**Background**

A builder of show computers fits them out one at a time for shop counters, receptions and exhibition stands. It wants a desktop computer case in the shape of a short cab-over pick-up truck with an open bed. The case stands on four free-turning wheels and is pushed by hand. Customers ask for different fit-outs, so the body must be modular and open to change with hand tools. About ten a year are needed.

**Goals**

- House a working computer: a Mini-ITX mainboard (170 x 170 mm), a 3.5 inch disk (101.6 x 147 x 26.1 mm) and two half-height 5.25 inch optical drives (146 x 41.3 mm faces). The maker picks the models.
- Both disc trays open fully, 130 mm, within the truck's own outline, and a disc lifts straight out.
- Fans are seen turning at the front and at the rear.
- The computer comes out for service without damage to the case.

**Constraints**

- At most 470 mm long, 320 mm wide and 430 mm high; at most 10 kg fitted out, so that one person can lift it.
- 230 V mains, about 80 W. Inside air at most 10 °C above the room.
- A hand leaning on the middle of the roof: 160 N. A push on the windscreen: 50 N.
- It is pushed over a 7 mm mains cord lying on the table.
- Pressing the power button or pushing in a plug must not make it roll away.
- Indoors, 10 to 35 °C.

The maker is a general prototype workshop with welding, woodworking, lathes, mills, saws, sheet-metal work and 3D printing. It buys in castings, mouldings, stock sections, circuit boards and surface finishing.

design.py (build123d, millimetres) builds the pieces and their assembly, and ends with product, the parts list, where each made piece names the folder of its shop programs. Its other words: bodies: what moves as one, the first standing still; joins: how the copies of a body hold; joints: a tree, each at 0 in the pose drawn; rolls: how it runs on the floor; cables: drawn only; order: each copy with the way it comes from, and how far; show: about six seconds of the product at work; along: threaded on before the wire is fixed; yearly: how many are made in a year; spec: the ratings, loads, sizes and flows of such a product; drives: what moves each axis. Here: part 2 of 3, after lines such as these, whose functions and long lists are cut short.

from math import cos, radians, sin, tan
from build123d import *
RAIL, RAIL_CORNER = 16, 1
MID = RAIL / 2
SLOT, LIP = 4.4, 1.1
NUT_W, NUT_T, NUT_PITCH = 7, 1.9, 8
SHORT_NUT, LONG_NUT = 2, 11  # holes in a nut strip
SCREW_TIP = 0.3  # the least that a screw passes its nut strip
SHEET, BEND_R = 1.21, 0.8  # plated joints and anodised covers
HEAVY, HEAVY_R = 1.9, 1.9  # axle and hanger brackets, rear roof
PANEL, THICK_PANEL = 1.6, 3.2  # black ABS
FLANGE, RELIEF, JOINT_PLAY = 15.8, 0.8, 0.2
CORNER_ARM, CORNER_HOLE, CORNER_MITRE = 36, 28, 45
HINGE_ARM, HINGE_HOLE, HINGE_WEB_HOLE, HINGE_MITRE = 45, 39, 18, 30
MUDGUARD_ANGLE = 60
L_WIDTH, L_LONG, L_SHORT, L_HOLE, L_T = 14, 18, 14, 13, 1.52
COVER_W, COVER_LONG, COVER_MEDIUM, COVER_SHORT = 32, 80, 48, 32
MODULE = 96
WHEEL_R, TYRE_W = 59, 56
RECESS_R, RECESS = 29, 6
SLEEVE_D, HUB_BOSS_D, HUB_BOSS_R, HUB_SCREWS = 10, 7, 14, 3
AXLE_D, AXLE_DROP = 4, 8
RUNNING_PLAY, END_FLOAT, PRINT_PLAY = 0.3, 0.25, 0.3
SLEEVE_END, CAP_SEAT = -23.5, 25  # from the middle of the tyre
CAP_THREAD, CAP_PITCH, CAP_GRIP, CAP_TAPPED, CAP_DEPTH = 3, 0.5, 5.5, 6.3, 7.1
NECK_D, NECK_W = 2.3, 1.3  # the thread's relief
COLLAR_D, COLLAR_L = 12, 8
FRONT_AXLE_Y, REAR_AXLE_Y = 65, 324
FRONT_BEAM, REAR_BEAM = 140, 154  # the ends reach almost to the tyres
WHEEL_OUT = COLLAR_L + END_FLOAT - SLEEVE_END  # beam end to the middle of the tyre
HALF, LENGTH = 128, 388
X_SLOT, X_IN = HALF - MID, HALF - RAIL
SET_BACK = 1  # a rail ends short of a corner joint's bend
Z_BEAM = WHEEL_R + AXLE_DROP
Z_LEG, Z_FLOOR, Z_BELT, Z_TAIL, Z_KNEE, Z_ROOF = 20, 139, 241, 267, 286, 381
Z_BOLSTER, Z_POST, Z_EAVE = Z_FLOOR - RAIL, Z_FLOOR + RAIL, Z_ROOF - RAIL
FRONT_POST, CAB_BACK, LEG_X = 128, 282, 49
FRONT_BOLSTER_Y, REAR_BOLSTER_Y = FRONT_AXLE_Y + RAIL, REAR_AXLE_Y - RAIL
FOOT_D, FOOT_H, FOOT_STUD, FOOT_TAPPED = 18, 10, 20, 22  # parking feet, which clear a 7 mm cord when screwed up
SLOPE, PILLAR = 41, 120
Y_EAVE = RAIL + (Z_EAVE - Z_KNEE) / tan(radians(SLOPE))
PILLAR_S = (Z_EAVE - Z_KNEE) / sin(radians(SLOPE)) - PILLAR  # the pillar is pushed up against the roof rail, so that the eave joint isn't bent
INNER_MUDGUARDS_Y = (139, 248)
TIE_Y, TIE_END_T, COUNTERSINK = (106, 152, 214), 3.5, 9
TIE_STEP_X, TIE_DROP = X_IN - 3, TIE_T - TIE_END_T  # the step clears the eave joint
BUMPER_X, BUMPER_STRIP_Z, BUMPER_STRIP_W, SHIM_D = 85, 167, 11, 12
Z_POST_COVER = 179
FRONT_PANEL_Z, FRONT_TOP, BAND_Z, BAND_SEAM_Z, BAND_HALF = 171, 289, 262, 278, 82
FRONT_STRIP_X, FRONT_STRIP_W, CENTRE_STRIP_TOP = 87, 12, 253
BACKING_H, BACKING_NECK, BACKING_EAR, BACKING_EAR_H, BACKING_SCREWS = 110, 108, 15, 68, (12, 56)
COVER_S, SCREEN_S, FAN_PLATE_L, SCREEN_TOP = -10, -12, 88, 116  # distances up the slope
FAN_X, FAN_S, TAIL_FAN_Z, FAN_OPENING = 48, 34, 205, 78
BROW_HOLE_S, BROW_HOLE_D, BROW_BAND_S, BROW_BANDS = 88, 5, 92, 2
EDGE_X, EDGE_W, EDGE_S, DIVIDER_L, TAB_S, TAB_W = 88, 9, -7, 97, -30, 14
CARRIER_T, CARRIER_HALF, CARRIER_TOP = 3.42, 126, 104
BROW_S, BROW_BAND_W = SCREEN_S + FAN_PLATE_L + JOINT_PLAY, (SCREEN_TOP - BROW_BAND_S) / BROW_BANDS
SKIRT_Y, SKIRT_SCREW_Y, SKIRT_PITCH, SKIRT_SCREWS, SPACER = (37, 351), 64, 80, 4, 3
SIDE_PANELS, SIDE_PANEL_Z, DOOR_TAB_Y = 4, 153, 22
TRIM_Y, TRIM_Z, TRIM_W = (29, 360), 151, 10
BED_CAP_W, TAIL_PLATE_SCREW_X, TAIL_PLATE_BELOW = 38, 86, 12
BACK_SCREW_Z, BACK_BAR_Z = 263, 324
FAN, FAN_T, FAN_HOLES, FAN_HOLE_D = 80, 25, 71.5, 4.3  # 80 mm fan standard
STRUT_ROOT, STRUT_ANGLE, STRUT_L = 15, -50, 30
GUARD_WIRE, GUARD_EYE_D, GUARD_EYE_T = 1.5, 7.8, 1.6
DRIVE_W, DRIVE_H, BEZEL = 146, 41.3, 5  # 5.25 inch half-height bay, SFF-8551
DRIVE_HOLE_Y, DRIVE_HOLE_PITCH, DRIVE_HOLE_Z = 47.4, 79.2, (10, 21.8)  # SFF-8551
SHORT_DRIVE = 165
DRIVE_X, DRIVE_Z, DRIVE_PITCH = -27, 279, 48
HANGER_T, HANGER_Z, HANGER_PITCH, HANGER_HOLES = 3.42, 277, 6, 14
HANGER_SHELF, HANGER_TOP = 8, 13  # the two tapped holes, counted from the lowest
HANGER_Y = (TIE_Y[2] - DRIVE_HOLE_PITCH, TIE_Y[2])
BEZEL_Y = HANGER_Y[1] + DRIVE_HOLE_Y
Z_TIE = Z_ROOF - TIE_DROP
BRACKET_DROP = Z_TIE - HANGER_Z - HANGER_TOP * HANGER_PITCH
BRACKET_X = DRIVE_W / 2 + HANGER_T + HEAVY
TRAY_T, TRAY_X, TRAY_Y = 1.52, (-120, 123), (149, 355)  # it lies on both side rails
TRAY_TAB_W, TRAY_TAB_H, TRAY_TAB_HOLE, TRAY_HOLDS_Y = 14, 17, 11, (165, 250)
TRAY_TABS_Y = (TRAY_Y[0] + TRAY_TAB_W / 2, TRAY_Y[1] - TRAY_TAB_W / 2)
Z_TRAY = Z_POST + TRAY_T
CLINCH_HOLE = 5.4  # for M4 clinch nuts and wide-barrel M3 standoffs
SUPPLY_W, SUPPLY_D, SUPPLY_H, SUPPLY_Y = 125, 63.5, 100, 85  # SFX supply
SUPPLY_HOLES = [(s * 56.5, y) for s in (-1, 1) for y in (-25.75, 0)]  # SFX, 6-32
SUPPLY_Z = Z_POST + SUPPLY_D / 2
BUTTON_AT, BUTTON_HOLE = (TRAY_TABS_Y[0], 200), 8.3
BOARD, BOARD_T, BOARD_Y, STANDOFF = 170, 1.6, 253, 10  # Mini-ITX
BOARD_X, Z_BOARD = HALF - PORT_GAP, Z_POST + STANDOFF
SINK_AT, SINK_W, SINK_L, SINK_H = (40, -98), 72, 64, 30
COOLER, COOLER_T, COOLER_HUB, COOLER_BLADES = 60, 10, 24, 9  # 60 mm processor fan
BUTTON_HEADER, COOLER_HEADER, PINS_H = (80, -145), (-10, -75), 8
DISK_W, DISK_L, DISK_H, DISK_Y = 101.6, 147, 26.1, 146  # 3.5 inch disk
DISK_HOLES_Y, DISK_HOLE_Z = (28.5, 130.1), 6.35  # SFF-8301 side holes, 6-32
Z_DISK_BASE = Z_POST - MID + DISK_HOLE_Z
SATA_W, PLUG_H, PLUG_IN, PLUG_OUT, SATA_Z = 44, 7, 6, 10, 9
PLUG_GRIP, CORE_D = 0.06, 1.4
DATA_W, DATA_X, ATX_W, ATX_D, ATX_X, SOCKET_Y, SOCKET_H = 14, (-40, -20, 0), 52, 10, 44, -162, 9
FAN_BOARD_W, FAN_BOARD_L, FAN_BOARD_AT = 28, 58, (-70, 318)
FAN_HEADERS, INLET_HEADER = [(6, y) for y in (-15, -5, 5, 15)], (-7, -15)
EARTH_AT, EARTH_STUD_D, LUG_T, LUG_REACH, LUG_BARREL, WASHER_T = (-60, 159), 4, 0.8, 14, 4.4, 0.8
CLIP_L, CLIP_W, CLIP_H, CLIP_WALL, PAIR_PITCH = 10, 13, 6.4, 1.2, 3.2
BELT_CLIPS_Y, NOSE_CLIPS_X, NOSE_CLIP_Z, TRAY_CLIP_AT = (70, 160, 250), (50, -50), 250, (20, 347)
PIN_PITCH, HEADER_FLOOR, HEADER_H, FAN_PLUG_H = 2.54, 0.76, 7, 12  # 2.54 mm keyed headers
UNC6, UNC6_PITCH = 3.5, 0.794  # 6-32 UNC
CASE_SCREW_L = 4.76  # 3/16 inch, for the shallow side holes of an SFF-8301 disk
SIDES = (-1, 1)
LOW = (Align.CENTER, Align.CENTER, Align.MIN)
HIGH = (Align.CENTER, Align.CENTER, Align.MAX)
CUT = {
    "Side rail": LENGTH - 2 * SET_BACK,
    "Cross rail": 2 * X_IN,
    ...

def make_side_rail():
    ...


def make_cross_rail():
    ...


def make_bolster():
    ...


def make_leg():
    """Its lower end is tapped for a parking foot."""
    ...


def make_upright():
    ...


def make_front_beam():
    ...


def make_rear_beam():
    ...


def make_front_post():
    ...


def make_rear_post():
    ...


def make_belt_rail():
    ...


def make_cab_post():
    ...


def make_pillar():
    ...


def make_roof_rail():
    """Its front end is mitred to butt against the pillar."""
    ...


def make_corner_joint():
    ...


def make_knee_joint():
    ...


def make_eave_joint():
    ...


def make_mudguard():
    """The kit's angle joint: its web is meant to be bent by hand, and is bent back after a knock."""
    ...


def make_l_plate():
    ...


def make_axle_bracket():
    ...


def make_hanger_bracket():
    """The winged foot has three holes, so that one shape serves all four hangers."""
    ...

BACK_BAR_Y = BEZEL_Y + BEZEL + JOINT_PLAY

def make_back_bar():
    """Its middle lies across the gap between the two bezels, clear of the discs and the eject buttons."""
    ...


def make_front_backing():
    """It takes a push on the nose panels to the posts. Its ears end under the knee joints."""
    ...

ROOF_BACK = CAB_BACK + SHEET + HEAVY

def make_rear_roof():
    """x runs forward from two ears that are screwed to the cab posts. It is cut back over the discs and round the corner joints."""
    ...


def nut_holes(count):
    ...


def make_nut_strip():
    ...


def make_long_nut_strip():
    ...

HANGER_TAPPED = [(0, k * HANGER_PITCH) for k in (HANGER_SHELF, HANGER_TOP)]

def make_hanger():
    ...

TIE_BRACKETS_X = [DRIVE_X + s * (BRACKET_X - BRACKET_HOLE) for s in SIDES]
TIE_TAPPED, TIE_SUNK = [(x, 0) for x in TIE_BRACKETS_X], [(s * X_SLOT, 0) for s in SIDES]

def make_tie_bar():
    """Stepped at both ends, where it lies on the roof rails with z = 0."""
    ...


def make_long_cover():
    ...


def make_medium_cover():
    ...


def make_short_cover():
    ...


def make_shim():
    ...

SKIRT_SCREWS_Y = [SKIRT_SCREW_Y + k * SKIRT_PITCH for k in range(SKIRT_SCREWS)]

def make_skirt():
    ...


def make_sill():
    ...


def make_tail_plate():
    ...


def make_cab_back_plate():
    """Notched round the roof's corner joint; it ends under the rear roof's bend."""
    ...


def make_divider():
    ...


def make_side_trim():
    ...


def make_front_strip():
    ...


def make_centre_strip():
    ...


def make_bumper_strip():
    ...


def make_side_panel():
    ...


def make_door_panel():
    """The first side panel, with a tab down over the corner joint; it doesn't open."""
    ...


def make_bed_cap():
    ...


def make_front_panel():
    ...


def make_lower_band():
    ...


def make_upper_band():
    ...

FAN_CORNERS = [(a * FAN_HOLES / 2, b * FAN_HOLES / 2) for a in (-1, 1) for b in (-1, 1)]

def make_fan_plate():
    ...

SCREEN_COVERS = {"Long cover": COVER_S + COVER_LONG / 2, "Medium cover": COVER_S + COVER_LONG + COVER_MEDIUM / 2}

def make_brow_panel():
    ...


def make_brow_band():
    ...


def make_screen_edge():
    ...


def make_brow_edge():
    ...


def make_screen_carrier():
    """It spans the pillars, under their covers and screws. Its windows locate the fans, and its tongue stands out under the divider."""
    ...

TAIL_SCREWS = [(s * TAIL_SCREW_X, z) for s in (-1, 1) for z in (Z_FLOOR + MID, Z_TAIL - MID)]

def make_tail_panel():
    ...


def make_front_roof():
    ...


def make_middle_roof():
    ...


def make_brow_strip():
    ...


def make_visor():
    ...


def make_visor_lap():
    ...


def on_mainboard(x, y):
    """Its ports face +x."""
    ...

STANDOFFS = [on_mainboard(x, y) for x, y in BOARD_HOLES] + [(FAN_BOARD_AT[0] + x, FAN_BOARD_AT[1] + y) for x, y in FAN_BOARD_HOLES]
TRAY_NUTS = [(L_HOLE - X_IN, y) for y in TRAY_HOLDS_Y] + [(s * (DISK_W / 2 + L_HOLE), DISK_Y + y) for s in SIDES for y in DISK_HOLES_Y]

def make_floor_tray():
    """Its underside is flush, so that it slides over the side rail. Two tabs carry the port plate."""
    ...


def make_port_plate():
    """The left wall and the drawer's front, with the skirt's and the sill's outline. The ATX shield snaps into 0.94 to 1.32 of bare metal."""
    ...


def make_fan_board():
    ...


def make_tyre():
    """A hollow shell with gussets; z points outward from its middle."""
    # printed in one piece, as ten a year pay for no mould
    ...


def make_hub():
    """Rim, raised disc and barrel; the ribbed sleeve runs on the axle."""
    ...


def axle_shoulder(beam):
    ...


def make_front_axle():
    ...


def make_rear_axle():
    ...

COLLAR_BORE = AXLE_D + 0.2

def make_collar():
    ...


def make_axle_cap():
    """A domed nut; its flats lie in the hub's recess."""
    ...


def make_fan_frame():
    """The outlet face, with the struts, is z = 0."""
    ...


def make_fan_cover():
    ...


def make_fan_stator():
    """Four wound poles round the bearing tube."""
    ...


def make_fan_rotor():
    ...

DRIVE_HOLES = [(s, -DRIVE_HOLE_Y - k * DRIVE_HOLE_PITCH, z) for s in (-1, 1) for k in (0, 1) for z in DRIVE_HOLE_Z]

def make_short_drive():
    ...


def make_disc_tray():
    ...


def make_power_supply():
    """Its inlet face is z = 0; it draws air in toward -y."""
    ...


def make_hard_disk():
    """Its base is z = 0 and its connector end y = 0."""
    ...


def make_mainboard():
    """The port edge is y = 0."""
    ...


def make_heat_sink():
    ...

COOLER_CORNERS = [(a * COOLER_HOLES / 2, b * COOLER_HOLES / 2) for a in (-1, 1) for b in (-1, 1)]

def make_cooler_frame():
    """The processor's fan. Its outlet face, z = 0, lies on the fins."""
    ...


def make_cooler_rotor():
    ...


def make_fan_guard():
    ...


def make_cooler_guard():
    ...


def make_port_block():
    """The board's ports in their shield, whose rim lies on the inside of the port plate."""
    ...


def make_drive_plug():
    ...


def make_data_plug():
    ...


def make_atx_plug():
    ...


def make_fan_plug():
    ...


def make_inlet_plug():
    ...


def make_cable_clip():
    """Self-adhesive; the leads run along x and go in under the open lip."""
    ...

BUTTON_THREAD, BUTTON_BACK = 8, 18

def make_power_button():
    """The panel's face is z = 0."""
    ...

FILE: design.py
# ================================================================ fasteners
def screw(d, length, head, high):
    """A pan head with a cross recess."""
    with BuildPart() as part:
        with BuildSketch(Plane.XZ):
            with BuildLine():
                Polyline((0.3 * head, high), (0, high), (0, -length), (0.38 * d, -length), (d / 2, 0.12 * d - length),
                         (d / 2, 0), (head / 2, 0), (head / 2, 0.42 * high))
                SagittaArc((head / 2, 0.42 * high), (0.3 * head, high), -0.08 * high)
            make_face()
        revolve(axis=Axis.Z)
        with Locations((0, 0, high)), PolarLocations(0, 2, 0, 180):
            Box(0.52 * head, 0.22 * d, 0.55 * high, align=HIGH, mode=Mode.SUBTRACT)
    return part.part


def make_m4_screw(length):
    return screw(4, length, 8, 3.1)


def make_m3_screw(length):
    return screw(3, length, 5.6, 2.4)


def make_fan_screw():
    return screw(5, 8, 7.5, 1.6)


def make_case_screw():
    return screw(UNC6, CASE_SCREW_L, 6.5, 2.4)


def make_hub_screw():
    return screw(2.9, 9.5, 5.5, 2.4)


def make_roof_screw():
    with BuildPart() as part:
        Cylinder(2, 8, align=HIGH)
        Cone(2, 4.48, 2.48, align=HIGH)
        with BuildSketch():
            RegularPolygon(1.44, 6)
        extrude(amount=-1.7, mode=Mode.SUBTRACT)
    return part.part


def make_set_screw():
    with BuildPart() as part:
        Cylinder(1.5, 4, align=HIGH)
        chamfer(part.edges().sort_by(Axis.Z)[0], 0.35)
        with BuildSketch():
            RegularPolygon(0.87, 6)
        extrude(amount=-1.5, mode=Mode.SUBTRACT)
    return part.part


def nut(d, flats, high):
    with BuildPart() as part:
        with BuildSketch():
            RegularPolygon(flats / 2, 6, major_radius=False)
            Circle(d / 2, mode=Mode.SUBTRACT)
        extrude(amount=high)
    return part.part


NUT_HIGH = 3.2


def make_nut():
    return nut(4, 7, NUT_HIGH)


def make_button_nut():
    return nut(BUTTON_THREAD, 13, 4)


def ring(bore, outside, high):
    with BuildPart() as part:
        Cylinder(outside / 2, high, align=LOW)
        Hole(bore / 2)
    return part.part


def make_washer():
    return ring(4.3, 9, WASHER_T)


def make_lock_washer():
    with BuildPart() as part:
        add(ring(4.3, 8, WASHER_T))
        with PolarLocations(4, 8):
            Box(1.6, 1.2, WASHER_T, align=LOW, mode=Mode.SUBTRACT)
    return part.part


def make_earth_stud():
    with BuildPart() as part:
        Cylinder(EARTH_STUD_D / 2, 10, align=LOW)
        chamfer(part.edges().sort_by(Axis.Z)[-1], 0.45)
    return part.part


def make_parking_foot():
    """Screwed up for rolling; its seat against the leg is z = 0."""
    with BuildPart() as part:
        Cylinder(2, FOOT_STUD, align=LOW)
        chamfer(part.edges().sort_by(Axis.Z)[-1], 0.45)
        Cylinder(FOOT_D / 2, FOOT_H, align=HIGH)
    return part.part


def make_earth_lug():
    """A ring terminal with its crimp barrel along y."""
    with BuildPart() as part:
        with BuildSketch():
            Circle(4)
            Rectangle(3, LUG_REACH, align=(Align.CENTER, Align.MIN))
            Circle(2.15, mode=Mode.SUBTRACT)
        extrude(amount=LUG_T)
        with Locations((0, LUG_REACH - 3, LUG_BARREL / 2)):
            Cylinder(LUG_BARREL / 2 - 0.2, 6, rotation=(90, 0, 0))
    return part.part


def make_spacer():
    return ring(4.3, 8, SPACER)


def make_standoff():
    # it holds by its hexagon head, which sinks flush into the tray and is left out
    return ring(3, CLINCH_HOLE, STANDOFF)


def make_clinch_nut():
    with BuildPart() as part:
        Cylinder(7.9 / 2, 2, align=LOW)
        Cylinder(CLINCH_HOLE / 2, 0.9, align=HIGH)
        Hole(2)
    return part.part


# ================================================================ where each copy sits, in the order of assembly
X, Y, Z = Vector(1, 0, 0), Vector(0, 1, 0), Vector(0, 0, 1)
UP_SLOPE = Vector(0, cos(radians(SLOPE)), sin(radians(SLOPE)))
OFF_SLOPE = X.cross(UP_SLOPE)
KNEE = Vector(0, RAIL, Z_KNEE)
PLACES, JOINS, BODIES, RAILS = {}, [], {"frame": []}, {}
ORDER = []
BENCH = [ORDER]


def at(origin, z=Z, x=None):
    x = x or (Y if abs(Vector(z).X) > 0.9 else X)
    return Location(Plane(origin, x_dir=x, z_dir=z))


def slope(x, s, w):
    """s up the windscreen, w above the pillars' outer face."""
    return KNEE + X * x + UP_SLOPE * s + OFF_SLOPE * (RAIL + w)


def copy(piece, place):
    PLACES.setdefault(piece, []).append(place)
    return f"{piece}-{len(PLACES[piece])}"


def step(names, way, travel):
    BENCH[-1].append({"put": names, "from": way, "travel": travel} if BENCH[-1] else {"put": names})


def put(piece, place, way, travel=30):
    name = copy(piece, place)
    step([name], way, travel)
    return name


def begin(group):
    """What follows is built aside, until end()."""
    BENCH[-1].append({"group": group, "steps": []})
    BENCH.append(BENCH[-1][-1]["steps"])


def end(way, travel=30):
    BENCH.pop()
    first = all("group" in s for s in BENCH[-1])
    name = "@" + BENCH[-1][-1]["group"]
    BENCH[-1].append({"put": [name]} if first else {"put": [name], "from": way, "travel": travel})


def begin_rail(piece, start, along, x=None):
    """Its nut strips slide in on the bench, while its ends are open."""
    name = f"{piece}-{len(PLACES.get(piece, [])) + 1}"
    begin(name.lower().replace("-", " "))
    put(piece, at(start, along, x), along)
    RAILS[name] = (Vector(start) + along * CUT[piece] / 2, along, [])
    step(RAILS[name][2], -along, CUT[piece] + 2 * RAIL)
    return name


def put_rail(piece, start, along, way, x=None):
    name = begin_rail(piece, start, along, x)
    end(way)
    return name


def put_flat(piece, origin, u, v, out, t, way=None):
    """A flat piece with its x along u and its y along v, lying on the side out of that plane."""
    turned = u.cross(v).dot(out) < 0
    place = at(Vector(origin) + out * t, -out, u) if turned else at(origin, out, u)
    return put(piece, place, way or out)


def glue(name, *others):
    """Cladding only, on primed faces. Between ABS and metal it is an elastic polyurethane, which gives as the panel grows with warmth."""
    JOINS.extend([name, other, "glue"] for other in others)
    return name


def slide_in(rail_name, point, out, piece="Nut strip", toward=None):
    middle, along, nuts = RAILS[rail_name]
    toward = toward or along * (1 if (middle - point).dot(along) > 0 else -1)
    nuts.append(copy(piece, at(point - out * (LIP + NUT_T), out, toward)))


def bolt(rail_name, point, out, grip, nut="Nut strip", toward=None):
    """An M4 screw through grip into a nut strip behind that point of the rail's face."""
    point = Vector(point)
    if nut:
        slide_in(rail_name, point, out, nut, toward)
    length = next(n for n in (5, 6, 8, 10, 12) if n - grip >= LIP + NUT_T + SCREW_TIP)
    return put(f"Screw M4x{length}", at(point + out * grip, out), out, 14)


def put_l_plate(corner, long_way, short_way):
    put("L-plate", at(corner, short_way, long_way), (long_way + short_way).normalized(), 14)


def bolt_short(rail_name, corner, long_way, short_way):
    bolt(rail_name, Vector(corner) + short_way * MID, long_way, L_T)


def bolt_long(rail_name, corner, long_way, short_way):
    bolt(rail_name, Vector(corner) + long_way * L_HOLE, short_way, L_T, toward=-long_way)


def tee(corner, long_way, long_rail, short_way, short_rail):
    """The short leg's screw goes in first: it can't pass the other's head."""
    put_l_plate(corner, long_way, short_way)
    bolt_short(short_rail, corner, long_way, short_way)
    bolt_long(long_rail, corner, long_way, short_way)


def put_corner(piece, apex, a, b, out):
    """Arms along a and b, the flange on the side out."""
    if b.cross(a).dot(out) < 0:
        a, b = b, a
    return put(piece, at(apex, b, a), out)


def hinge_place(apex, arm, flange_way, out):
    """The flange on the side out lies on the rail; the other has the play."""
    return at(Vector(apex) - out * JOINT_PLAY / 2, flange_way, arm)


# ---- floor frame and undercarriage
side_rail = {-1: put_rail("Side rail", (-X_SLOT, SET_BACK, Z_FLOOR + MID), Y, -X)}
nose_rail = put_rail("Cross rail", (-X_IN, MID, Z_FLOOR + MID), X, X)
tail_rail = put_rail("Cross rail", (-X_IN, LENGTH - MID, Z_FLOOR + MID), X, X)
side_rail[1] = put_rail("Side rail", (X_SLOT, SET_BACK, Z_FLOOR + MID), Y, X)
for s in SIDES:
    tee((s * X_IN, RAIL, Z_FLOOR + MID), X * -s, nose_rail, Y, side_rail[s])
    tee((s * X_IN, LENGTH - RAIL, Z_FLOOR + MID), X * -s, tail_rail, -Y, side_rail[s])

bolster, beam = {}, {}
for y, axle_y, name in ((FRONT_BOLSTER_Y, FRONT_AXLE_Y, "Front beam"), (REAR_BOLSTER_Y, REAR_AXLE_Y, "Rear beam")):
    out = Y * ((axle_y - y) / RAIL)
    bolster[y] = put_rail("Bolster", (-HALF, y, Z_BOLSTER + MID), X, -Z)
    feet = {s: ((s * (LEG_X - MID), axle_y, Z_BEAM + RAIL), X * -s, Z) for s in SIDES}
    for s in SIDES:
        if y == FRONT_BOLSTER_Y:
            tee((s * X_SLOT, y - MID, Z_FLOOR), -Y, side_rail[s], -Z, bolster[y])
        tee((s * X_IN, y, Z_FLOOR), X * -s, bolster[y], Z, side_rail[s])  # it keeps the axle from swinging fore and aft
        leg = put_rail("Leg", (s * LEG_X, y, Z_LEG), Z, -Z)
        tee((s * (LEG_X + MID), y, Z_BOLSTER), -Z, leg, X * s, bolster[y])
        upright = begin_rail("Upright", (s * LEG_X, axle_y, Z_BEAM + RAIL), Z)
        put_l_plate(*feet[s])
        bolt_short(upright, *feet[s])
        end(out)
        tee(Vector(s * (LEG_X + MID), y, Z_BOLSTER + MID) + out * MID, X * s, bolster[y], out, upright)
    beam[axle_y] = put_rail(name, (-CUT[name] / 2, axle_y, Z_BEAM + MID), X, -Z)
    for foot in feet.values():
        bolt_long(beam[axle_y], *foot)

for y in TRAY_HOLDS_Y:
    put_l_plate((-X_IN, y, Z_POST), X, -Z)
    bolt_short(side_rail[-1], (-X_IN, y, Z_POST), X, -Z)

# ---- side frames
front_post, rear_post, belt_rail, cab_post, pillar, roof_rail = {}, {}, {}, {}, {}, {}
for s in SIDES:
    out, x = X * s, s * X_SLOT
    face = out * MID
    front_post[s] = put_rail("Front post", (x, MID, Z_POST), Z, Z)
    put_corner("Corner joint", (x, 0, Z_FLOOR), Y, Z, out)
    bolt(front_post[s], (s * HALF, MID, Z_FLOOR + CORNER_HOLE), out, SHEET, "Long nut strip")
    rear_post[s] = put_rail("Rear post", (x, LENGTH - MID, Z_POST), Z, Z)
    put_corner("Red corner joint", (x, LENGTH, Z_FLOOR), -Y, Z, out)
    bolt(side_rail[s], (s * HALF, LENGTH - CORNER_HOLE, Z_FLOOR + MID), out, SHEET)
    bolt(rear_post[s], (x, LENGTH, Z_FLOOR + CORNER_HOLE), Y, SHEET)
    ends = {front_post[s]: ((x, RAIL, Z_BELT - RAIL), -Z, Y), rear_post[s]: ((x, LENGTH - RAIL, Z_BELT - RAIL), -Z, -Y)}
    belt_rail[s] = begin_rail("Belt rail", (x, RAIL, Z_BELT - MID), Y)
    for corner in ends.values():
        put_l_plate(*corner)
        bolt_short(belt_rail[s], *corner)
    end(out)
    for post, corner in ends.items():
        bolt_long(post, *corner)
    cab_post[s] = begin_rail("Cab post", (x, CAB_BACK - MID, Z_BELT), Z)
    put_flat("Cab back plate", (x, CAB_BACK, Z_BELT), -out, Z, Y, SHEET)
    bolt(cab_post[s], (x, CAB_BACK, BACK_SCREW_Z), Y, SHEET)
    end(Z)
    tee((x, CAB_BACK - RAIL, Z_BELT), -Y, belt_rail[s], Z, cab_post[s])
    knee, eave = KNEE + X * x, Vector(x, Y_EAVE, Z_EAVE)
    put("Knee joint", hinge_place(knee, -Z, -Y, out), Y)
    bolt(front_post[s], knee + face - Y * MID - Z * HINGE_HOLE, out, SHEET, None)
    pillar[s] = put_rail("Pillar", slope(x, PILLAR_S, -MID), UP_SLOPE, OFF_SLOPE)
    bolt(pillar[s], slope(s * HALF, HINGE_HOLE, -MID), out, SHEET)
    put("Eave joint", hinge_place(eave, Y, Z, out), -OFF_SLOPE)
    bolt(pillar[s], eave + face + OFF_SLOPE * MID - UP_SLOPE * HINGE_HOLE, out, SHEET)
    roof_rail[s] = put_rail("Roof rail", (x, CAB_BACK - SET_BACK, Z_ROOF - MID), -Y, Z, Z)
    bolt(roof_rail[s], eave + face + Z * MID + Y * HINGE_HOLE, out, SHEET, "Long nut strip", Y)
    put_corner("Corner joint", (x, CAB_BACK, Z_ROOF), -Y, -Z, out)
    bolt(roof_rail[s], (s * HALF, CAB_BACK - CORNER_HOLE, Z_ROOF - MID), out, SHEET)
    bolt(cab_post[s], (s * HALF, CAB_BACK - MID, Z_ROOF - CORNER_HOLE), out, SHEET)

backing = put("Front backing", at((0, 0, FRONT_PANEL_Z), Y, -X), -Y)
for s in SIDES:
    for height in BACKING_SCREWS:
        bolt(front_post[s], (s * X_IN, MID, FRONT_PANEL_Z + height), X * -s, SHEET)
for x in NOSE_CLIPS_X:
    glue(put("Cable clip", at((x, SHEET, NOSE_CLIP_Z), Y, -X), Y), backing)
for y in BELT_CLIPS_Y:
    glue(put("Cable clip", at((-X_IN, y, Z_BELT - MID), X), X), belt_rail[-1])

# ---- tailgate
tail_top = put_rail("Cross rail", (-X_IN, LENGTH - MID, Z_TAIL - MID), X, Z)
for s in SIDES:
    put_corner("Corner joint", (s * HALF, LENGTH - MID, Z_TAIL), X * -s, -Z, Y)
    bolt(tail_top, (s * (HALF - CORNER_HOLE), LENGTH, Z_TAIL - MID), Y, SHEET)
    bolt(rear_post[s], (s * X_SLOT, LENGTH, Z_TAIL - CORNER_HOLE), Y, SHEET)
put_flat("Tail plate", (0, LENGTH - RAIL, Z_TAIL - MID), X, Z, -Y, SHEET)
for s in SIDES:
    bolt(tail_top, (s * TAIL_PLATE_SCREW_X, LENGTH - RAIL, Z_TAIL - MID), -Y, SHEET)

FANS = {}


def put_guard(piece, face, eyes, way):
    put(piece, face, way)
    for a, b in eyes:
        put("Fan screw", face * Pos(a, b, GUARD_EYE_T), way)


def put_fan(name, centre, out, x):
    """Behind a panel, blowing toward out, with a guard on each face."""
    place = at(centre, out, x)
    parts = [copy(part, place) for part in ("Fan frame", "Fan cover", "Fan stator", "Fan rotor")]
    step(parts, -out, 30)
    put_guard("Fan guard", place * Pos(0, 0, PANEL), FAN_CORNERS, out)
    put_guard("Fan guard", place * Location((0, 0, -FAN_T), (180, 0, 0)), FAN_CORNERS, -out)
    BODIES[name] = parts[-1:]
    FANS[name] = (place, out, parts[0], parts[-1])


begin("tail fans")
put_flat("Tail panel", (0, LENGTH, 0), X, Z, Y, PANEL)
for s, name in zip(SIDES, ("right tail fan", "left tail fan")):
    put_fan(name, (s * FAN_X, LENGTH, TAIL_FAN_Z), Y, -Z)
end(Y, 50)
for x, z in TAIL_SCREWS:
    bolt(tail_rail if z < Z_POST else tail_top, (x, LENGTH, z), Y, PANEL)

# ---- the drives, hung from two tie bars
TRAYS = {}
begin("drive stack")
for k, name in enumerate(("lower tray", "upper tray")):
    z = DRIVE_Z + k * DRIVE_PITCH
    TRAYS[name] = [copy(part, Pos(DRIVE_X, BEZEL_Y, z)) for part in ("Short drive", "Disc tray")]
    step(TRAYS[name], Y, 200)
    BODIES[name] = TRAYS[name][1:]
    for s in SIDES:
        for y in HANGER_Y:
            x = DRIVE_X + s * (DRIVE_W / 2 + HANGER_T)
            if k == 0:
                put_flat("Hanger", (DRIVE_X + s * DRIVE_W / 2, y, HANGER_Z), Y, Z, X * s, HANGER_T)
                put("Screw M3x6", at((x, y, HANGER_Z + HANGER_SHELF * HANGER_PITCH), X * s), X * s)
            put("Screw M3x8", at((x, y, z + DRIVE_HOLE_Z[0]), X * s), X * s)
    JOINS.append([put("Drive plug", at((0, BEZEL_Y - SHORT_DRIVE, z + SATA_Z), -Y), -Y), TRAYS[name][0], "press"])
tie_bar = {}
for y, bar_y in zip(HANGER_Y, TIE_Y[1:]):
    begin(f"tie bar at {bar_y}")
    tie_bar[bar_y] = put("Tie bar", Pos(0, bar_y, Z_ROOF), Z)
    for s, x in zip(SIDES, TIE_BRACKETS_X):
        put("Hanger bracket", at((DRIVE_X + s * BRACKET_X, y, Z_TIE), -Z, X * -s), -Z)
        put("Screw M4x8", at((x, bar_y, Z_TIE - HEAVY), -Z), -Z)
    end(Z, 40)
    for s in SIDES:
        put("Screw M3x5", at((DRIVE_X + s * BRACKET_X, y, Z_TIE - BRACKET_DROP), X * s), X * s)
end(Z, 120)
tie_bar[TIE_Y[0]] = put("Tie bar", Pos(0, TIE_Y[0], Z_ROOF), Z)
for y in TIE_Y:
    for s in SIDES:
        slide_in(roof_rail[s], Vector(s * X_SLOT, y, Z_ROOF), Z)
        put("Roof screw", Pos(s * X_SLOT, y, Z_ROOF + TIE_END_T), Z)

# ---- back of the cab
put("Back bar", at((0, BACK_BAR_Y, BACK_BAR_Z), Y), Y)
put("Rear roof", at((0, ROOF_BACK, Z_ROOF + HEAVY), -Z, -Y), Z, 50)
for s in SIDES:
    bolt(cab_post[s], (s * X_SLOT, CAB_BACK, BACK_BAR_Z), Y, 2 * SHEET)
    put("Washer", at((s * X_SLOT, ROOF_BACK, Z_ROOF - CORNER_HOLE), Y), Y)
    bolt(cab_post[s], (s * X_SLOT, CAB_BACK, Z_ROOF - CORNER_HOLE), Y, SHEET + HEAVY + WASHER_T)

# ---- nose
front_panel = []
for s in SIDES:
    z = Z_POST_COVER
    for piece, length in (("Long cover", COVER_LONG), ("Short cover", COVER_SHORT)):
        point, z = (s * X_SLOT, 0, z + length / 2), z + length
        put_flat(piece, point, X * -s, Z, -Y, SHEET)
        bolt(front_post[s], point, -Y, SHEET)
    front_panel.append(glue(put_flat("Front panel", (0, 0, 0), X * s, Z, -Y, PANEL), backing))
    glue(put_flat("Front strip", (s * FRONT_STRIP_X, -PANEL, 0), X * s, Z, -Y, SHEET), front_panel[-1])
    point = Vector(s * BUMPER_X, 0, Z_FLOOR + MID)
    put_flat("Shim", point, X, Z, -Y, SHEET)
    bumper = put_flat("Long cover", point - Y * SHEET, Z, X, -Y, SHEET)
    bolt(nose_rail, point, -Y, 2 * SHEET)
    glue(put_flat("Bumper strip", (s * BUMPER_X, -2 * SHEET, BUMPER_STRIP_Z), X, Z, -Y, SHEET), bumper)
for piece in ("Lower band", "Upper band"):
    glue(put_flat(piece, (0, -PANEL, 0), X, Z, -Y, THICK_PANEL), *front_panel)
point = Vector(0, 0, Z_FLOOR + MID)
for k in range(2):
    put("Washer", at(point - Y * k * WASHER_T, -Y), -Y)
glue(put_flat("Centre strip", point - Y * PANEL, X, Z, -Y, SHEET), *front_panel)
put("Spacer", at(point - Y * (PANEL + SHEET), -Y), -Y)
bolt(nose_rail, point, -Y, PANEL + SHEET + SPACER)

# ---- windscreen
carrier, fan_plate = put_flat("Screen carrier", slope(0, 0, 0), X, UP_SLOPE, OFF_SLOPE, CARRIER_T), {}
for s in SIDES:
    for piece, along in SCREEN_COVERS.items():
        put_flat(piece, slope(s * X_SLOT, along, CARRIER_T), X * -s, UP_SLOPE, OFF_SLOPE, SHEET)
        put("Spacer", at(slope(s * X_SLOT, along, CARRIER_T + SHEET), OFF_SLOPE), OFF_SLOPE)
        bolt(pillar[s], slope(s * X_SLOT, along, 0), OFF_SLOPE, CARRIER_T + SHEET + SPACER)
W_SCREEN = CARRIER_T + PANEL
for s, name in zip(SIDES, ("right screen fan", "left screen fan")):
    begin(name + " plate")
    centre = slope(s * FAN_X, FAN_S, CARRIER_T)
    fan_plate[s] = glue(put_flat("Fan plate", centre, X, UP_SLOPE, OFF_SLOPE, PANEL), carrier)
    put_fan(name, centre, OFF_SLOPE, X)
    end(OFF_SLOPE, 40)
brow = glue(put_flat("Brow panel", slope(0, 0, CARRIER_T), X, UP_SLOPE, OFF_SLOPE, PANEL), carrier)
for k in range(BROW_BANDS):
    glue(put_flat("Brow band", slope(0, BROW_BAND_S + k * BROW_BAND_W, W_SCREEN), X, UP_SLOPE, OFF_SLOPE, PANEL), brow)
glue(put_flat("Divider", slope(0, SCREEN_S, W_SCREEN), X, UP_SLOPE, OFF_SLOPE, SHEET), *fan_plate.values(), brow)
for s in SIDES:
    for piece, under in (("Screen edge", fan_plate[s]), ("Brow edge", brow)):
        glue(put_flat(piece, slope(s * EDGE_X, 0, W_SCREEN), X * s, UP_SLOPE, OFF_SLOPE, PANEL), under)

# ---- roof
for piece in ("Brow strip", "Front roof", "Middle roof"):
    glue(put(piece, Pos(0, 0, Z_ROOF), Z), *roof_rail.values())
visor = glue(put("Visor", Pos(0, 0, Z_ROOF + TIE_END_T), Z), tie_bar[TIE_Y[0]])
glue(put("Visor lap", Pos(0, 0, Z_ROOF + TIE_END_T + PANEL), Z), visor)


# ---- right wall, bed caps and mudguards
def bolt_skirt(s):
    for y in SKIRT_SCREWS_Y:
        put("Spacer", at((s * (HALF + SHEET), y, Z_FLOOR + MID), X * s), X * s)
        bolt(side_rail[s], (s * HALF, y, Z_FLOOR + MID), X * s, SHEET + SPACER)


skirt = put_flat("Skirt", (-HALF, 0, Z_FLOOR), Y, Z, -X, SHEET)
bolt_skirt(-1)
for s in SIDES:
    glue(put_flat("Bed cap", (s * HALF, 0, Z_BELT), X * -s, Y, Z, SHEET, X * s), belt_rail[s])
sill = glue(put_flat("Sill", (-HALF, 0, Z_BELT), Y, Z, -X, SHEET), belt_rail[-1])
panels = [glue(put_flat("Side panel" if k else "Door panel", (-HALF - SHEET, RAIL + k * MODULE, SIDE_PANEL_Z), Y, Z, -X, PANEL), skirt, sill)
          for k in range(SIDE_PANELS)]
glue(put_flat("Side trim", (-HALF - SHEET - PANEL, 0, TRIM_Z), Y, Z, -X, SHEET), *panels)
for s in SIDES:
    out = X * s
    outer = CORNER_HOLE - HINGE_WEB_HOLE  # the outer two share a screw with the corner joints
    for y, arm, under in ((outer, Y, SHEET), (INNER_MUDGUARDS_Y[0], -Y, 0), (INNER_MUDGUARDS_Y[1], Y, 0), (LENGTH - outer, -Y, SHEET)):
        apex = Vector(s * X_SLOT, y, Z_FLOOR - under - SHEET)
        begin(f"mudguard {len(PLACES.get('Mudguard', [])) + 1}")
        put("Mudguard", hinge_place(apex, arm, -Z, out), -Z)
        c, n = cos(radians(MUDGUARD_ANGLE)), sin(radians(MUDGUARD_ANGLE))
        for along, inward in ((arm, -Z), (arm * -c - Z * n, arm * n - Z * c)):
            point = apex + along * HINGE_HOLE + inward * MID + out * MID
            put("Nut", at(point + out * SHEET, out, along), out)
            put("Screw M4x8", at(point + out * (SHEET + NUT_HIGH), out), out)
            put("Nut", at(point, -out, along), -out, 6)
        end(-Z, 60)
        bolt(side_rail[s], Vector(s * X_SLOT, y, Z_FLOOR) + arm * HINGE_WEB_HOLE, -Z, under + SHEET)

# ---- axles and wheels
WHEELS = {}
for which, y, length in (("front", FRONT_AXLE_Y, FRONT_BEAM), ("rear", REAR_AXLE_Y, REAR_BEAM)):
    for s in SIDES:
        put("Axle bracket", at((s * length / 2, y, Z_BEAM), -Z, X * -s), -Z)
        bolt(beam[y], (s * (length / 2 - L_HOLE), y, Z_BEAM), -Z, HEAVY)
    put(which.capitalize() + " axle", at((0, y, WHEEL_R), X), X, 280)
    for s, hand in zip(SIDES, ("right", "left")):
        out, root = X * s, Vector(s * length / 2, y, WHEEL_R)
        put("Collar", at(root, out, -Z), out, 90)
        put("Set screw", at(root + out * COLLAR_L / 2 - Z * (AXLE_D / 2 + 4), -Z), -Z)
        name, place = f"{which} {hand} wheel", at(root + out * WHEEL_OUT, out)
        begin(name + " parts")
        BODIES[name] = [put("Tyre", place, out), put("Hub", place, out, 60)]
        for k in range(HUB_SCREWS):
            seat = place * Rot(0, 0, k * 360 / HUB_SCREWS) * Pos(HUB_BOSS_R, 0, RECESS - TYRE_W / 2) * Rot(180, 0, 0)
            BODIES[name].append(put("Hub screw", seat, -out))
        end(out, 80)
        put("Axle cap", place * Pos(0, 0, CAP_SEAT + END_FLOAT), out)
        WHEELS[name] = place.position
for s in SIDES:  # turned down by hand to park
    put("Parking foot", Pos(s * LEG_X, REAR_BOLSTER_Y, Z_LEG), -Z)

# ---- the computer is built on the bench and slides into the finished body; it comes out again the same way
begin("computer")
tray = put("Floor tray", Pos(0, 0, Z_POST), Z)
for x, y in STANDOFFS:
    JOINS.append([put("Standoff", Pos(x, y, Z_POST), -Z), tray, "press"])
for x, y in TRAY_NUTS:
    JOINS.append([put("Clinch nut", Pos(x, y, Z_TRAY), Z), tray, "press"])
JOINS.append([put("Earth stud", Pos(*EARTH_AT, Z_POST), -Z), tray, "press"])
for piece, above in (("Lock washer", 0), ("Earth lug", WASHER_T), ("Nut", WASHER_T + LUG_T)):
    put(piece, at((*EARTH_AT, Z_TRAY + above), Z, -Y), Z)
glue(put("Cable clip", Pos(*TRAY_CLIP_AT, Z_TRAY), Z), tray)
port_plate = put_flat("Port plate", (HALF, 0, 0), Y, Z, X, SHEET)
for y in TRAY_TABS_Y:
    point = Vector(HALF + SHEET, y, Z_POST + TRAY_TAB_HOLE)
    put("Lock washer", at(point, X), X)
    put("Screw M4x8", at(point + X * WASHER_T, X), X)
    put("Nut", at(point - X * (SHEET + TRAY_T), -X), -X, 10)
glue(put_flat("Side trim", (HALF + SHEET, 0, TRIM_Z), Y, Z, X, SHEET), port_plate)
put("Power button", at((HALF + SHEET, *BUTTON_AT), X), X)
put("Button nut", at((HALF, *BUTTON_AT), -X, Z), -X)
SUPPLY = at((HALF, SUPPLY_Y, SUPPLY_Z), -X)
put("Power supply", SUPPLY, -X)
for x, y in SUPPLY_HOLES:
    put("Case screw", SUPPLY * Location((x, y, -SHEET), (180, 0, 0)), X)
put("Fan board", Pos(*FAN_BOARD_AT, Z_BOARD), Z)
MAINBOARD = at((BOARD_X, BOARD_Y, Z_BOARD), Z, -Y)
COOLER_AT = MAINBOARD * Location((*SINK_AT, BOARD_T + SINK_H), (180, 0, 0))

parts = [copy(part, MAINBOARD) for part in ("Mainboard", "Heat sink", "Port block")] + [copy(part, COOLER_AT) for part in ("Cooler frame", "Cooler rotor")]
BENCH[-1].append({"put": parts, "path": [X * -6, Z * 110]})
BODIES["processor fan"], FANS["processor fan"] = parts[-1:], (COOLER_AT, -Z, *parts[-2:])
for x, y in STANDOFFS:
    put("Screw M3x6", Pos(x, y, Z_BOARD + BOARD_T), Z)
put_guard("Cooler guard", COOLER_AT * Location((0, 0, -COOLER_T), (180, 0, 0)), COOLER_CORNERS, Z)
for piece, x in [("ATX plug", ATX_X)] + [("Data plug", x) for x in DATA_X]:
    JOINS.append([put(piece, MAINBOARD * Pos(x, SOCKET_Y, BOARD_T + SOCKET_H), Z), parts[0], "press"])
for piece, (x, y) in [("Fan plug", pad) for pad in FAN_HEADERS] + [("Inlet plug", INLET_HEADER)]:
    put(piece, Pos(FAN_BOARD_AT[0] + x, FAN_BOARD_AT[1] + y, Z_BOARD + BOARD_T + HEADER_FLOOR), Z)
end(X, 2 * HALF)
bolt_skirt(1)
for y in SKIRT_SCREWS_Y:
    bolt(belt_rail[1], (HALF, y, Z_BELT - MID), X, SHEET)

# ---- the disk hangs on four L-plates, and is screwed to the tray from below
begin("disk")
disk = put("Hard disk", Pos(0, DISK_Y, Z_DISK_BASE), -Z)
for s in SIDES:
    for y in DISK_HOLES_Y:
        put_l_plate((s * DISK_W / 2, DISK_Y + y, Z_POST), X * s, -Z)
        put("Case screw", at((s * (DISK_W / 2 + L_T), DISK_Y + y, Z_POST - MID), X * s), X * s)
JOINS.append([put("Drive plug", at((0, DISK_Y, Z_DISK_BASE - SATA_Z), -Y), -Y), disk, "press"])
end(-Z, 60)
for x, y in TRAY_NUTS:
    put("Screw M4x6", at((x, y, Z_POST - L_T), -Z), -Z, 14)


def copies(piece, shape):
    return [place * shape for place in PLACES[piece]]


if __name__ == "__main__":
    assembly = Compound(children=[
        *copies("Side rail", make_side_rail()),  # Side rail
        *copies("Cross rail", make_cross_rail()),  # Cross rail
        *copies("L-plate", make_l_plate()),  # L-plate
        *copies("Nut strip", make_nut_strip()),  # Nut strip
        *copies("Screw M4x5", make_m4_screw(5)),  # Screw M4x5
        *copies("Bolster", make_bolster()),  # Bolster
        *copies("Leg", make_leg()),  # Leg
        *copies("Upright", make_upright()),  # Upright
        *copies("Front beam", make_front_beam()),  # Front beam
        *copies("Rear beam", make_rear_beam()),  # Rear beam
        *copies("Floor tray", make_floor_tray()),  # Floor tray
        *copies("Standoff", make_standoff()),  # Standoff
        *copies("Clinch nut", make_clinch_nut()),  # Clinch nut
        *copies("Earth stud", make_earth_stud()),  # Earth stud
        *copies("Lock washer", make_lock_washer()),  # Lock washer
        *copies("Earth lug", make_earth_lug()),  # Earth lug
        *copies("Cable clip", make_cable_clip()),  # Cable clip
        *copies("Fan plug", make_fan_plug()),  # Fan plug
        *copies("Inlet plug", make_inlet_plug()),  # Inlet plug
        *copies("Hard disk", make_hard_disk()),  # Hard disk
        *copies("Case screw", make_case_screw()),  # Case screw
        *copies("Drive plug", make_drive_plug()),  # Drive plug
        *copies("Power supply", make_power_supply()),  # Power supply
        *copies("Fan board", make_fan_board()),  # Fan board
        *copies("Mainboard", make_mainboard()),  # Mainboard
        *copies("Heat sink", make_heat_sink()),  # Heat sink
        *copies("Port block", make_port_block()),  # Port block
        *copies("Cooler frame", make_cooler_frame()),  # Cooler frame
        *copies("Cooler rotor", make_cooler_rotor()),  # Cooler rotor
        *copies("Cooler guard", make_cooler_guard()),  # Cooler guard
        *copies("Screw M3x6", make_m3_screw(6)),  # Screw M3x6
        *copies("ATX plug", make_atx_plug()),  # ATX plug
        *copies("Data plug", make_data_plug()),  # Data plug
        *copies("Port plate", make_port_plate()),  # Port plate
        *copies("Screw M4x8", make_m4_screw(8)),  # Screw M4x8
        *copies("Front post", make_front_post()),  # Front post
        *copies("Corner joint", make_corner_joint()),  # Corner joint
        *copies("Long nut strip", make_long_nut_strip()),  # Long nut strip
        *copies("Rear post", make_rear_post()),  # Rear post
        *copies("Red corner joint", make_corner_joint()),  # Red corner joint
        *copies("Belt rail", make_belt_rail()),  # Belt rail
        *copies("Cab post", make_cab_post()),  # Cab post
        *copies("Knee joint", make_knee_joint()),  # Knee joint
        *copies("Pillar", make_pillar()),  # Pillar
        *copies("Eave joint", make_eave_joint()),  # Eave joint
        *copies("Roof rail", make_roof_rail()),  # Roof rail
        *copies("Tail plate", make_tail_plate()),  # Tail plate
        *copies("Tail panel", make_tail_panel()),  # Tail panel
        *copies("Fan frame", make_fan_frame()),  # Fan frame
        *copies("Fan cover", make_fan_cover()),  # Fan cover
        *copies("Fan stator", make_fan_stator()),  # Fan stator
        *copies("Fan rotor", make_fan_rotor()),  # Fan rotor
        *copies("Fan screw", make_fan_screw()),  # Fan screw
        *copies("Fan guard", make_fan_guard()),  # Fan guard
        *copies("Power button", make_power_button()),  # Power button
        *copies("Button nut", make_button_nut()),  # Button nut
        *copies("Short drive", make_short_drive()),  # Short drive
        *copies("Disc tray", make_disc_tray()),  # Disc tray
        *copies("Hanger", make_hanger()),  # Hanger
        *copies("Screw M3x8", make_m3_screw(8)),  # Screw M3x8
        *copies("Tie bar", make_tie_bar()),  # Tie bar
        *copies("Hanger bracket", make_hanger_bracket()),  # Hanger bracket
        *copies("Screw M3x5", make_m3_screw(5)),  # Screw M3x5
        *copies("Roof screw", make_roof_screw()),  # Roof screw
        *copies("Cab back plate", make_cab_back_plate()),  # Cab back plate
        *copies("Back bar", make_back_bar()),  # Back bar
        *copies("Long cover", make_long_cover()),  # Long cover
        *copies("Short cover", make_short_cover()),  # Short cover
        *copies("Front backing", make_front_backing()),  # Front backing
        *copies("Front panel", make_front_panel()),  # Front panel
        *copies("Front strip", make_front_strip()),  # Front strip
        *copies("Shim", make_shim()),  # Shim
        *copies("Screw M4x6", make_m4_screw(6)),  # Screw M4x6
        *copies("Bumper strip", make_bumper_strip()),  # Bumper strip
        *copies("Lower band", make_lower_band()),  # Lower band
        *copies("Upper band", make_upper_band()),  # Upper band
        *copies("Washer", make_washer()),  # Washer
        *copies("Centre strip", make_centre_strip()),  # Centre strip
        *copies("Spacer", make_spacer()),  # Spacer
        *copies("Screw M4x10", make_m4_screw(10)),  # Screw M4x10
        *copies("Screw M4x12", make_m4_screw(12)),  # Screw M4x12
        *copies("Medium cover", make_medium_cover()),  # Medium cover
        *copies("Screen carrier", make_screen_carrier()),  # Screen carrier
        *copies("Fan plate", make_fan_plate()),  # Fan plate
        *copies("Brow panel", make_brow_panel()),  # Brow panel
        *copies("Brow band", make_brow_band()),  # Brow band
        *copies("Divider", make_divider()),  # Divider
        *copies("Screen edge", make_screen_edge()),  # Screen edge
        *copies("Brow edge", make_brow_edge()),  # Brow edge
        *copies("Brow strip", make_brow_strip()),  # Brow strip
        *copies("Front roof", make_front_roof()),  # Front roof
        *copies("Middle roof", make_middle_roof()),  # Middle roof
        *copies("Rear roof", make_rear_roof()),  # Rear roof
        *copies("Visor", make_visor()),  # Visor
        *copies("Visor lap", make_visor_lap()),  # Visor lap
        *copies("Skirt", make_skirt()),  # Skirt
        *copies("Sill", make_sill()),  # Sill
        *copies("Bed cap", make_bed_cap()),  # Bed cap
        *copies("Door panel", make_door_panel()),  # Door panel
        *copies("Side panel", make_side_panel()),  # Side panel
        *copies("Side trim", make_side_trim()),  # Side trim
        *copies("Mudguard", make_mudguard()),  # Mudguard
        *copies("Nut", make_nut()),  # Nut
        *copies("Axle bracket", make_axle_bracket()),  # Axle bracket
        *copies("Front axle", make_front_axle()),  # Front axle
        *copies("Collar", make_collar()),  # Collar
        *copies("Set screw", make_set_screw()),  # Set screw
        *copies("Tyre", make_tyre()),  # Tyre
        *copies("Hub", make_hub()),  # Hub
        *copies("Hub screw", make_hub_screw()),  # Hub screw
        *copies("Axle cap", make_axle_cap()),  # Axle cap
        *copies("Rear axle", make_rear_axle()),  # Rear axle
        *copies("Parking foot", make_parking_foot()),  # Parking foot
    ])

# ================================================================ the product
def made(names, material, finish, **more):
    return {name: {"folder": name.lower().replace(" ", "_").replace("-", "_"), "material": material, "finish": finish, **more} for name in names}


def tapped(d, holes, top, bottom=0):
    return [{"male": False, "d": d, "pitch": {3: 0.5, 4: 0.7}[d], "from": [x, y, top], "to": [x, y, bottom]} for x, y in holes]


def axle_threads(beam):
    z = axle_shoulder(beam)
    return [{"male": True, "d": CAP_THREAD, "pitch": CAP_PITCH, "from": [0, 0, s * (z + CAP_GRIP)], "to": [0, 0, s * (z + NECK_W)]} for s in SIDES]


def unc_hole(mouth, floor):
    return {"male": False, "d": UNC6, "pitch": UNC6_PITCH, "from": mouth, "to": floor}


RAIL_ALLOY, SHEET_ALLOY, BAR_ALLOY, STEEL = "aluminium 6063-T6", "aluminium 5052-H32", "aluminium 6061-T6", "steel DC01"
AXLE_STEEL = "alloy steel 42CrMo4"
NUT_STEEL = "steel C45"  # the slot has room for under three turns of M4, which mild steel would strip
BLACK_METAL, MATT_METAL = "#0e0e12 paint", "#1c1b18 paint"  # black-dyed anodising, bright and etched, not paint
BLACK_PLASTIC = "#1c1b18 plastic"
SILVER_RAILS = ["Roof rail", "Leg"]
FAN_UNIT = "clear DC fan 80 x 80 x 25, 12 V 1.8 W, brushless motor, sleeve bearing"
SHORT_UNIT = "optical drive 5.25 inch, 170 long, SATA, 12 V and 5 V, motor tray"
BOARD_UNIT = "Mini-ITX mainboard 25 W with processor, heat sink, fan with brushless motor 12 V 1.5 W, memory and port shield"
DRIVE_THREADS = [{"male": False, "d": 3, "pitch": 0.5, "from": [s * DRIVE_W / 2, y, z], "to": [s * (DRIVE_W / 2 - 6), y, z]} for s, y, z in DRIVE_HOLES]

PIECES = {
    **made([name for name in CUT if name not in SILVER_RAILS], RAIL_ALLOY, BLACK_METAL),
    **made(["Roof rail"], RAIL_ALLOY, "aluminium"),
    **made(["Leg"], RAIL_ALLOY, "aluminium", threads=tapped(4, [(0, 0)], 0, FOOT_TAPPED)),
    **made(["Corner joint", "Knee joint", "Eave joint", "Mudguard", "L-plate", "Hanger bracket"], STEEL, "chrome"),
    **made(["Axle bracket"], STEEL, "blackened steel"),
    "Red corner joint": {"folder": "corner_joint", "material": STEEL, "finish": "#6e2630 paint"},
    **made(["Nut strip"], NUT_STEEL, "zinc steel", threads=tapped(4, nut_holes(SHORT_NUT), NUT_T)),
    **made(["Long nut strip"], NUT_STEEL, "zinc steel", threads=tapped(4, nut_holes(LONG_NUT), NUT_T)),
    **made(["Hanger"], STEEL, "chrome", threads=tapped(3, HANGER_TAPPED, HANGER_T)),
    **made(["Tie bar"], BAR_ALLOY, "aluminium", threads=tapped(4, TIE_TAPPED, TIE_END_T, -TIE_DROP)),
    **made(["Floor tray"], SHEET_ALLOY, "aluminium"),
    **made(["Long cover", "Medium cover", "Short cover", "Shim", "Tail plate", "Cab back plate", "Back bar", "Divider",
            "Side trim", "Front strip", "Centre strip", "Bumper strip", "Screen carrier", "Front backing"], SHEET_ALLOY, BLACK_METAL),
    **made(["Skirt", "Sill", "Bed cap", "Port plate", "Rear roof"], SHEET_ALLOY, MATT_METAL),
    **made(["Side panel", "Door panel", "Front panel", "Lower band", "Upper band", "Fan plate", "Brow panel", "Brow band", "Screen edge",
            "Brow edge", "Tail panel", "Front roof", "Middle roof", "Brow strip", "Visor", "Visor lap"], "ABS", BLACK_PLASTIC),
    **made(["Tyre"], "PA12", "#161616 plastic"),
    **made(["Hub"], "PA12", "chrome"),  # a chrome-effect lacquer, not plating
    **made(["Front axle"], AXLE_STEEL, "zinc steel", threads=axle_threads(FRONT_BEAM)),
    **made(["Rear axle"], AXLE_STEEL, "zinc steel", threads=axle_threads(REAR_BEAM)),
    **made(["Collar"], BAR_ALLOY, BLACK_METAL,
           threads=[{"male": False, "d": 3, "pitch": 0.5, "from": [COLLAR_D / 2, 0, COLLAR_L / 2], "to": [COLLAR_BORE / 2, 0, COLLAR_L / 2]}]),
    **made(["Axle cap"], "brass C360", "chrome",
           threads=[{"male": False, "d": CAP_THREAD, "pitch": CAP_PITCH, "from": [0, 0, 0], "to": [0, 0, CAP_TAPPED]}]),
    **made(["Fan board"], "FR4", "black plastic"),
    **{name: {"bought": "ISO7045 " + name.split()[1]} for name in PLACES if name.startswith("Screw M")},
    "Roof screw": {"bought": "ISO10642 M4x8"},
    "Set screw": {"bought": "ISO4026 M3x4"},
    "Hub screw": {"bought": "TAPPING 2.9x9.5", "finish": "blackened steel"},
    "Nut": {"bought": "ISO4032 M4"},
    "Washer": {"bought": "ISO7089 M4"},
    "Standoff": {"bought": f"self-clinching standoff M3 x {STANDOFF}, wide barrel {CLINCH_HOLE}", "material": "steel", "finish": "zinc steel", "grams": 1.3,
                 "threads": tapped(3, [(0, 0)], STANDOFF)},
    "Clinch nut": {"bought": "CLINCH M4"},
    "Earth stud": {"bought": "STUD M4x10"},
    "Lock washer": {"bought": "toothed lock washer DIN 6797 A, M4", "material": "steel", "finish": "zinc steel", "grams": 0.2},
    "Earth lug": {"bought": "crimp ring terminal M4, 1.5 mm2", "material": "copper", "finish": "zinc steel", "grams": 0.7},
    "Power button": {"bought": "momentary push button M8 x 0.75, 24 V 0.5 A", "material": "brass", "finish": "chrome", "grams": 4,
                     "threads": [{"male": True, "d": BUTTON_THREAD, "pitch": 0.75, "from": [0, 0, 0], "to": [0, 0, -8]}]},
    "Button nut": {"bought": "ISO4035 M8x0.75"},
    "Spacer": {"bought": "nylon spacer 8 x 4.3 x 3", "material": "PA6", "finish": "black plastic", "grams": 0.1},
    "Parking foot": {"bought": f"knurled levelling foot M4 x {FOOT_STUD} with rubber pad", "material": "PA6", "finish": "black plastic", "grams": 5,
                     "threads": [{"male": True, "d": 4, "pitch": 0.7, "from": [0, 0, 0], "to": [0, 0, FOOT_STUD]}]},
    "Fan screw": {"bought": "self-tapping fan screw 5 x 8", "material": "steel", "finish": "chrome", "grams": 1.4,
                  "threads": [{"male": True, "d": 5, "pitch": -1.6, "from": [0, 0, 0], "to": [0, 0, -8]}]},
    "Case screw": {"bought": "pan head screw 6-32 x 3/16 inch", "material": "steel", "finish": "zinc steel", "grams": 0.9,
                   "threads": [{"male": True, "d": UNC6, "pitch": UNC6_PITCH, "from": [0, 0, 0], "to": [0, 0, -CASE_SCREW_L]}]},
    "Fan frame": {"bought": FAN_UNIT, "material": "PC", "finish": "clear", "grams": 30},
    "Fan cover": {"bought": FAN_UNIT, "material": "PET", "finish": "#d8d8d4 plastic", "grams": 0.5},
    "Fan stator": {"bought": FAN_UNIT, "material": "copper", "finish": "copper", "grams": 18},
    "Fan rotor": {"bought": FAN_UNIT, "material": "PC", "finish": "clear", "grams": 24},
    "Fan guard": {"bought": "wire fan guard 80 mm, rings 7 mm apart", "material": "steel", "finish": "chrome", "grams": 13},
    "Cooler guard": {"bought": "wire fan guard 60 mm, rings 7 mm apart", "material": "steel", "finish": "chrome", "grams": 9},

    "Short drive": {"bought": SHORT_UNIT, "material": "steel", "finish": "#b4b8c0 paint", "grams": 680, "threads": DRIVE_THREADS},
    "Disc tray": {"bought": SHORT_UNIT, "material": "ABS", "finish": "#dcdcd6 plastic", "grams": 50},
    "Power supply": {"bought": "SFX power supply 100-240 V 200 W, enclosed, with IEC inlet, switch, fuse and fan", "material": "steel",
                     "finish": "black paint", "grams": 850, "threads": [unc_hole([x, y, 0], [x, y, 7]) for x, y in SUPPLY_HOLES]},
    "Hard disk": {"bought": "hard disk 3.5 inch, SATA, 12 V and 5 V 7 W", "material": "aluminium", "finish": "dark grey paint", "grams": 520,
                  "threads": [unc_hole([s * DISK_W / 2, y, -DISK_HOLE_Z], [s * (DISK_W / 2 - 6), y, -DISK_HOLE_Z]) for s in SIDES for y in DISK_HOLES_Y]},
    "Mainboard": {"bought": BOARD_UNIT, "material": "FR4", "finish": "green plastic", "grams": 230},
    "Heat sink": {"bought": BOARD_UNIT, "material": "aluminium", "finish": "black paint", "grams": 150},
    "Cooler frame": {"bought": BOARD_UNIT, "material": "PBT-GF30", "finish": "black plastic", "grams": 16},
    "Cooler rotor": {"bought": BOARD_UNIT, "material": "PBT-GF30", "finish": "black plastic", "grams": 9},
    "Port block": {"bought": BOARD_UNIT, "material": "steel", "finish": "blackened steel", "grams": 70},
    "Cable clip": {"bought": "self-adhesive nylon cable clip 13 x 10", "material": "PA6", "finish": "black plastic", "grams": 0.5},
    "Fan plug": {"bought": "keyed plug 2.54 mm, 3 pins", "material": "PA6", "finish": "white plastic", "grams": 0.4},
    "Inlet plug": {"bought": "keyed plug 2.54 mm, 2 pins", "material": "PA6", "finish": "white plastic", "grams": 0.3},
    "Drive plug": {"bought": "SATA 22-pin keyed plug", "material": "PA6", "finish": "black plastic", "grams": 6},
    "Data plug": {"bought": "SATA 7-pin keyed plug", "material": "PA6", "finish": "black plastic", "grams": 2},
    "ATX plug": {"bought": "ATX 24-pin keyed plug", "material": "PA6", "finish": "white plastic", "grams": 10},
}

# Supply rails, all from the SFX supply, whose mains wiring, switch and fuse stay inside its case (none of this is shown):
#   12 V 12 A: mainboard (24-pin loom), disk and optical drives (SATA power leads), fan board (two-core lead, 1.1 A resettable fuse)
#   5 V 14 A and 3.3 V 14 A: mainboard (24-pin loom), disk and optical drives (SATA power leads)
#   four fans, 0.15 A each: Hall sensor and driver in each hub, red twin leads to headers J2 to J5 of the fan board
#   processor fan, 0.12 A: twin lead to the mainboard's fan header
#   two tray motors and their end switches: driven by each drive's own board, commanded over its SATA data lead
#   power button: two-core lead to the mainboard's front-panel header, which switches the supply's outputs on and off
#   mains cord and all outside leads: they plug into the left wall, outboard of the wheels; the supply's switch is beside its inlet
#   protective earth: the supply's case, bonded to the floor tray's own stud by a ring lug on a toothed washer; toothed washers bond the port plate to the tray;
#     the anodised rails are not bonded, as they carry nothing above 12 V; the lead's lug on the supply's cover screw is left out
def cable(d, finish, *points):
    return {"d": d, "finish": finish, "through": [["frame", Vector(p), Vector(way).normalized()] for p, way in points]}


def pair(finishes, across, *points):
    """Two cores side by side, which start that way across from each other."""
    cores, last = ([], []), Vector(points[0][1]).normalized()
    for point, way in points:
        way = Vector(way).normalized()
        across, last = across - (last + way) * across.dot(way) / (1 + last.dot(way)), way
        for core, s in zip(cores, SIDES):
            core.append((Vector(point) + across * s * CORE_D / 2, way))
    return [cable(CORE_D, finish, *core) for finish, core in zip(finishes, cores)]


def fan_lead(name, header, *between):
    """From the hub along a strut, back through the flanges, and on to the fan board."""
    place, out, _, _ = FANS[name]
    strut = place * Location((STRUT_ROOT, 0, -1.1), (0, 0, STRUT_ANGLE))
    along = strut.x_axis.direction
    start = [((strut * Pos(a, 0, -down)).position, way) for a, down, way in ((0, 0, along), (29.5, 0, along), (35.5, 6, -out), (35.5, FAN_T, -out))]
    return pair(("#f05050 plastic", "#e03030 plastic"), strut.y_axis.direction, *start, *between, (on_fan_board(header, 12), -Z), (on_fan_board(header, 0), -Z))


def on_fan_board(pad, above):
    """That far above a header's plug."""
    return FAN_BOARD_AT[0] + pad[0], FAN_BOARD_AT[1] + pad[1], Z_BOARD + BOARD_T + HEADER_FLOOR + FAN_PLUG_H + above


def from_supply(y, z):
    return (HALF - SUPPLY_H, y, z), -X


def into_socket(x):
    return (*on_mainboard(x, SOCKET_Y), Z_PLUG), -Z


def over_socket(x, aside, radius):
    """Where a lead that runs toward the tail begins to turn down into that socket."""
    world_x, world_y = on_mainboard(x, SOCKET_Y)
    return (world_x - aside, world_y - radius, Z_PLUG + radius), Y


def into_header(header):
    return (*on_mainboard(*header), Z_BOARD + BOARD_T + PINS_H), -Z


def along_nose(lane, clips):
    return [((x + s * CLIP_L, SHEET + CLIP_H / 2, NOSE_CLIP_Z + lane * PAIR_PITCH / 2), -X) for x in clips for s in (1, -1)]
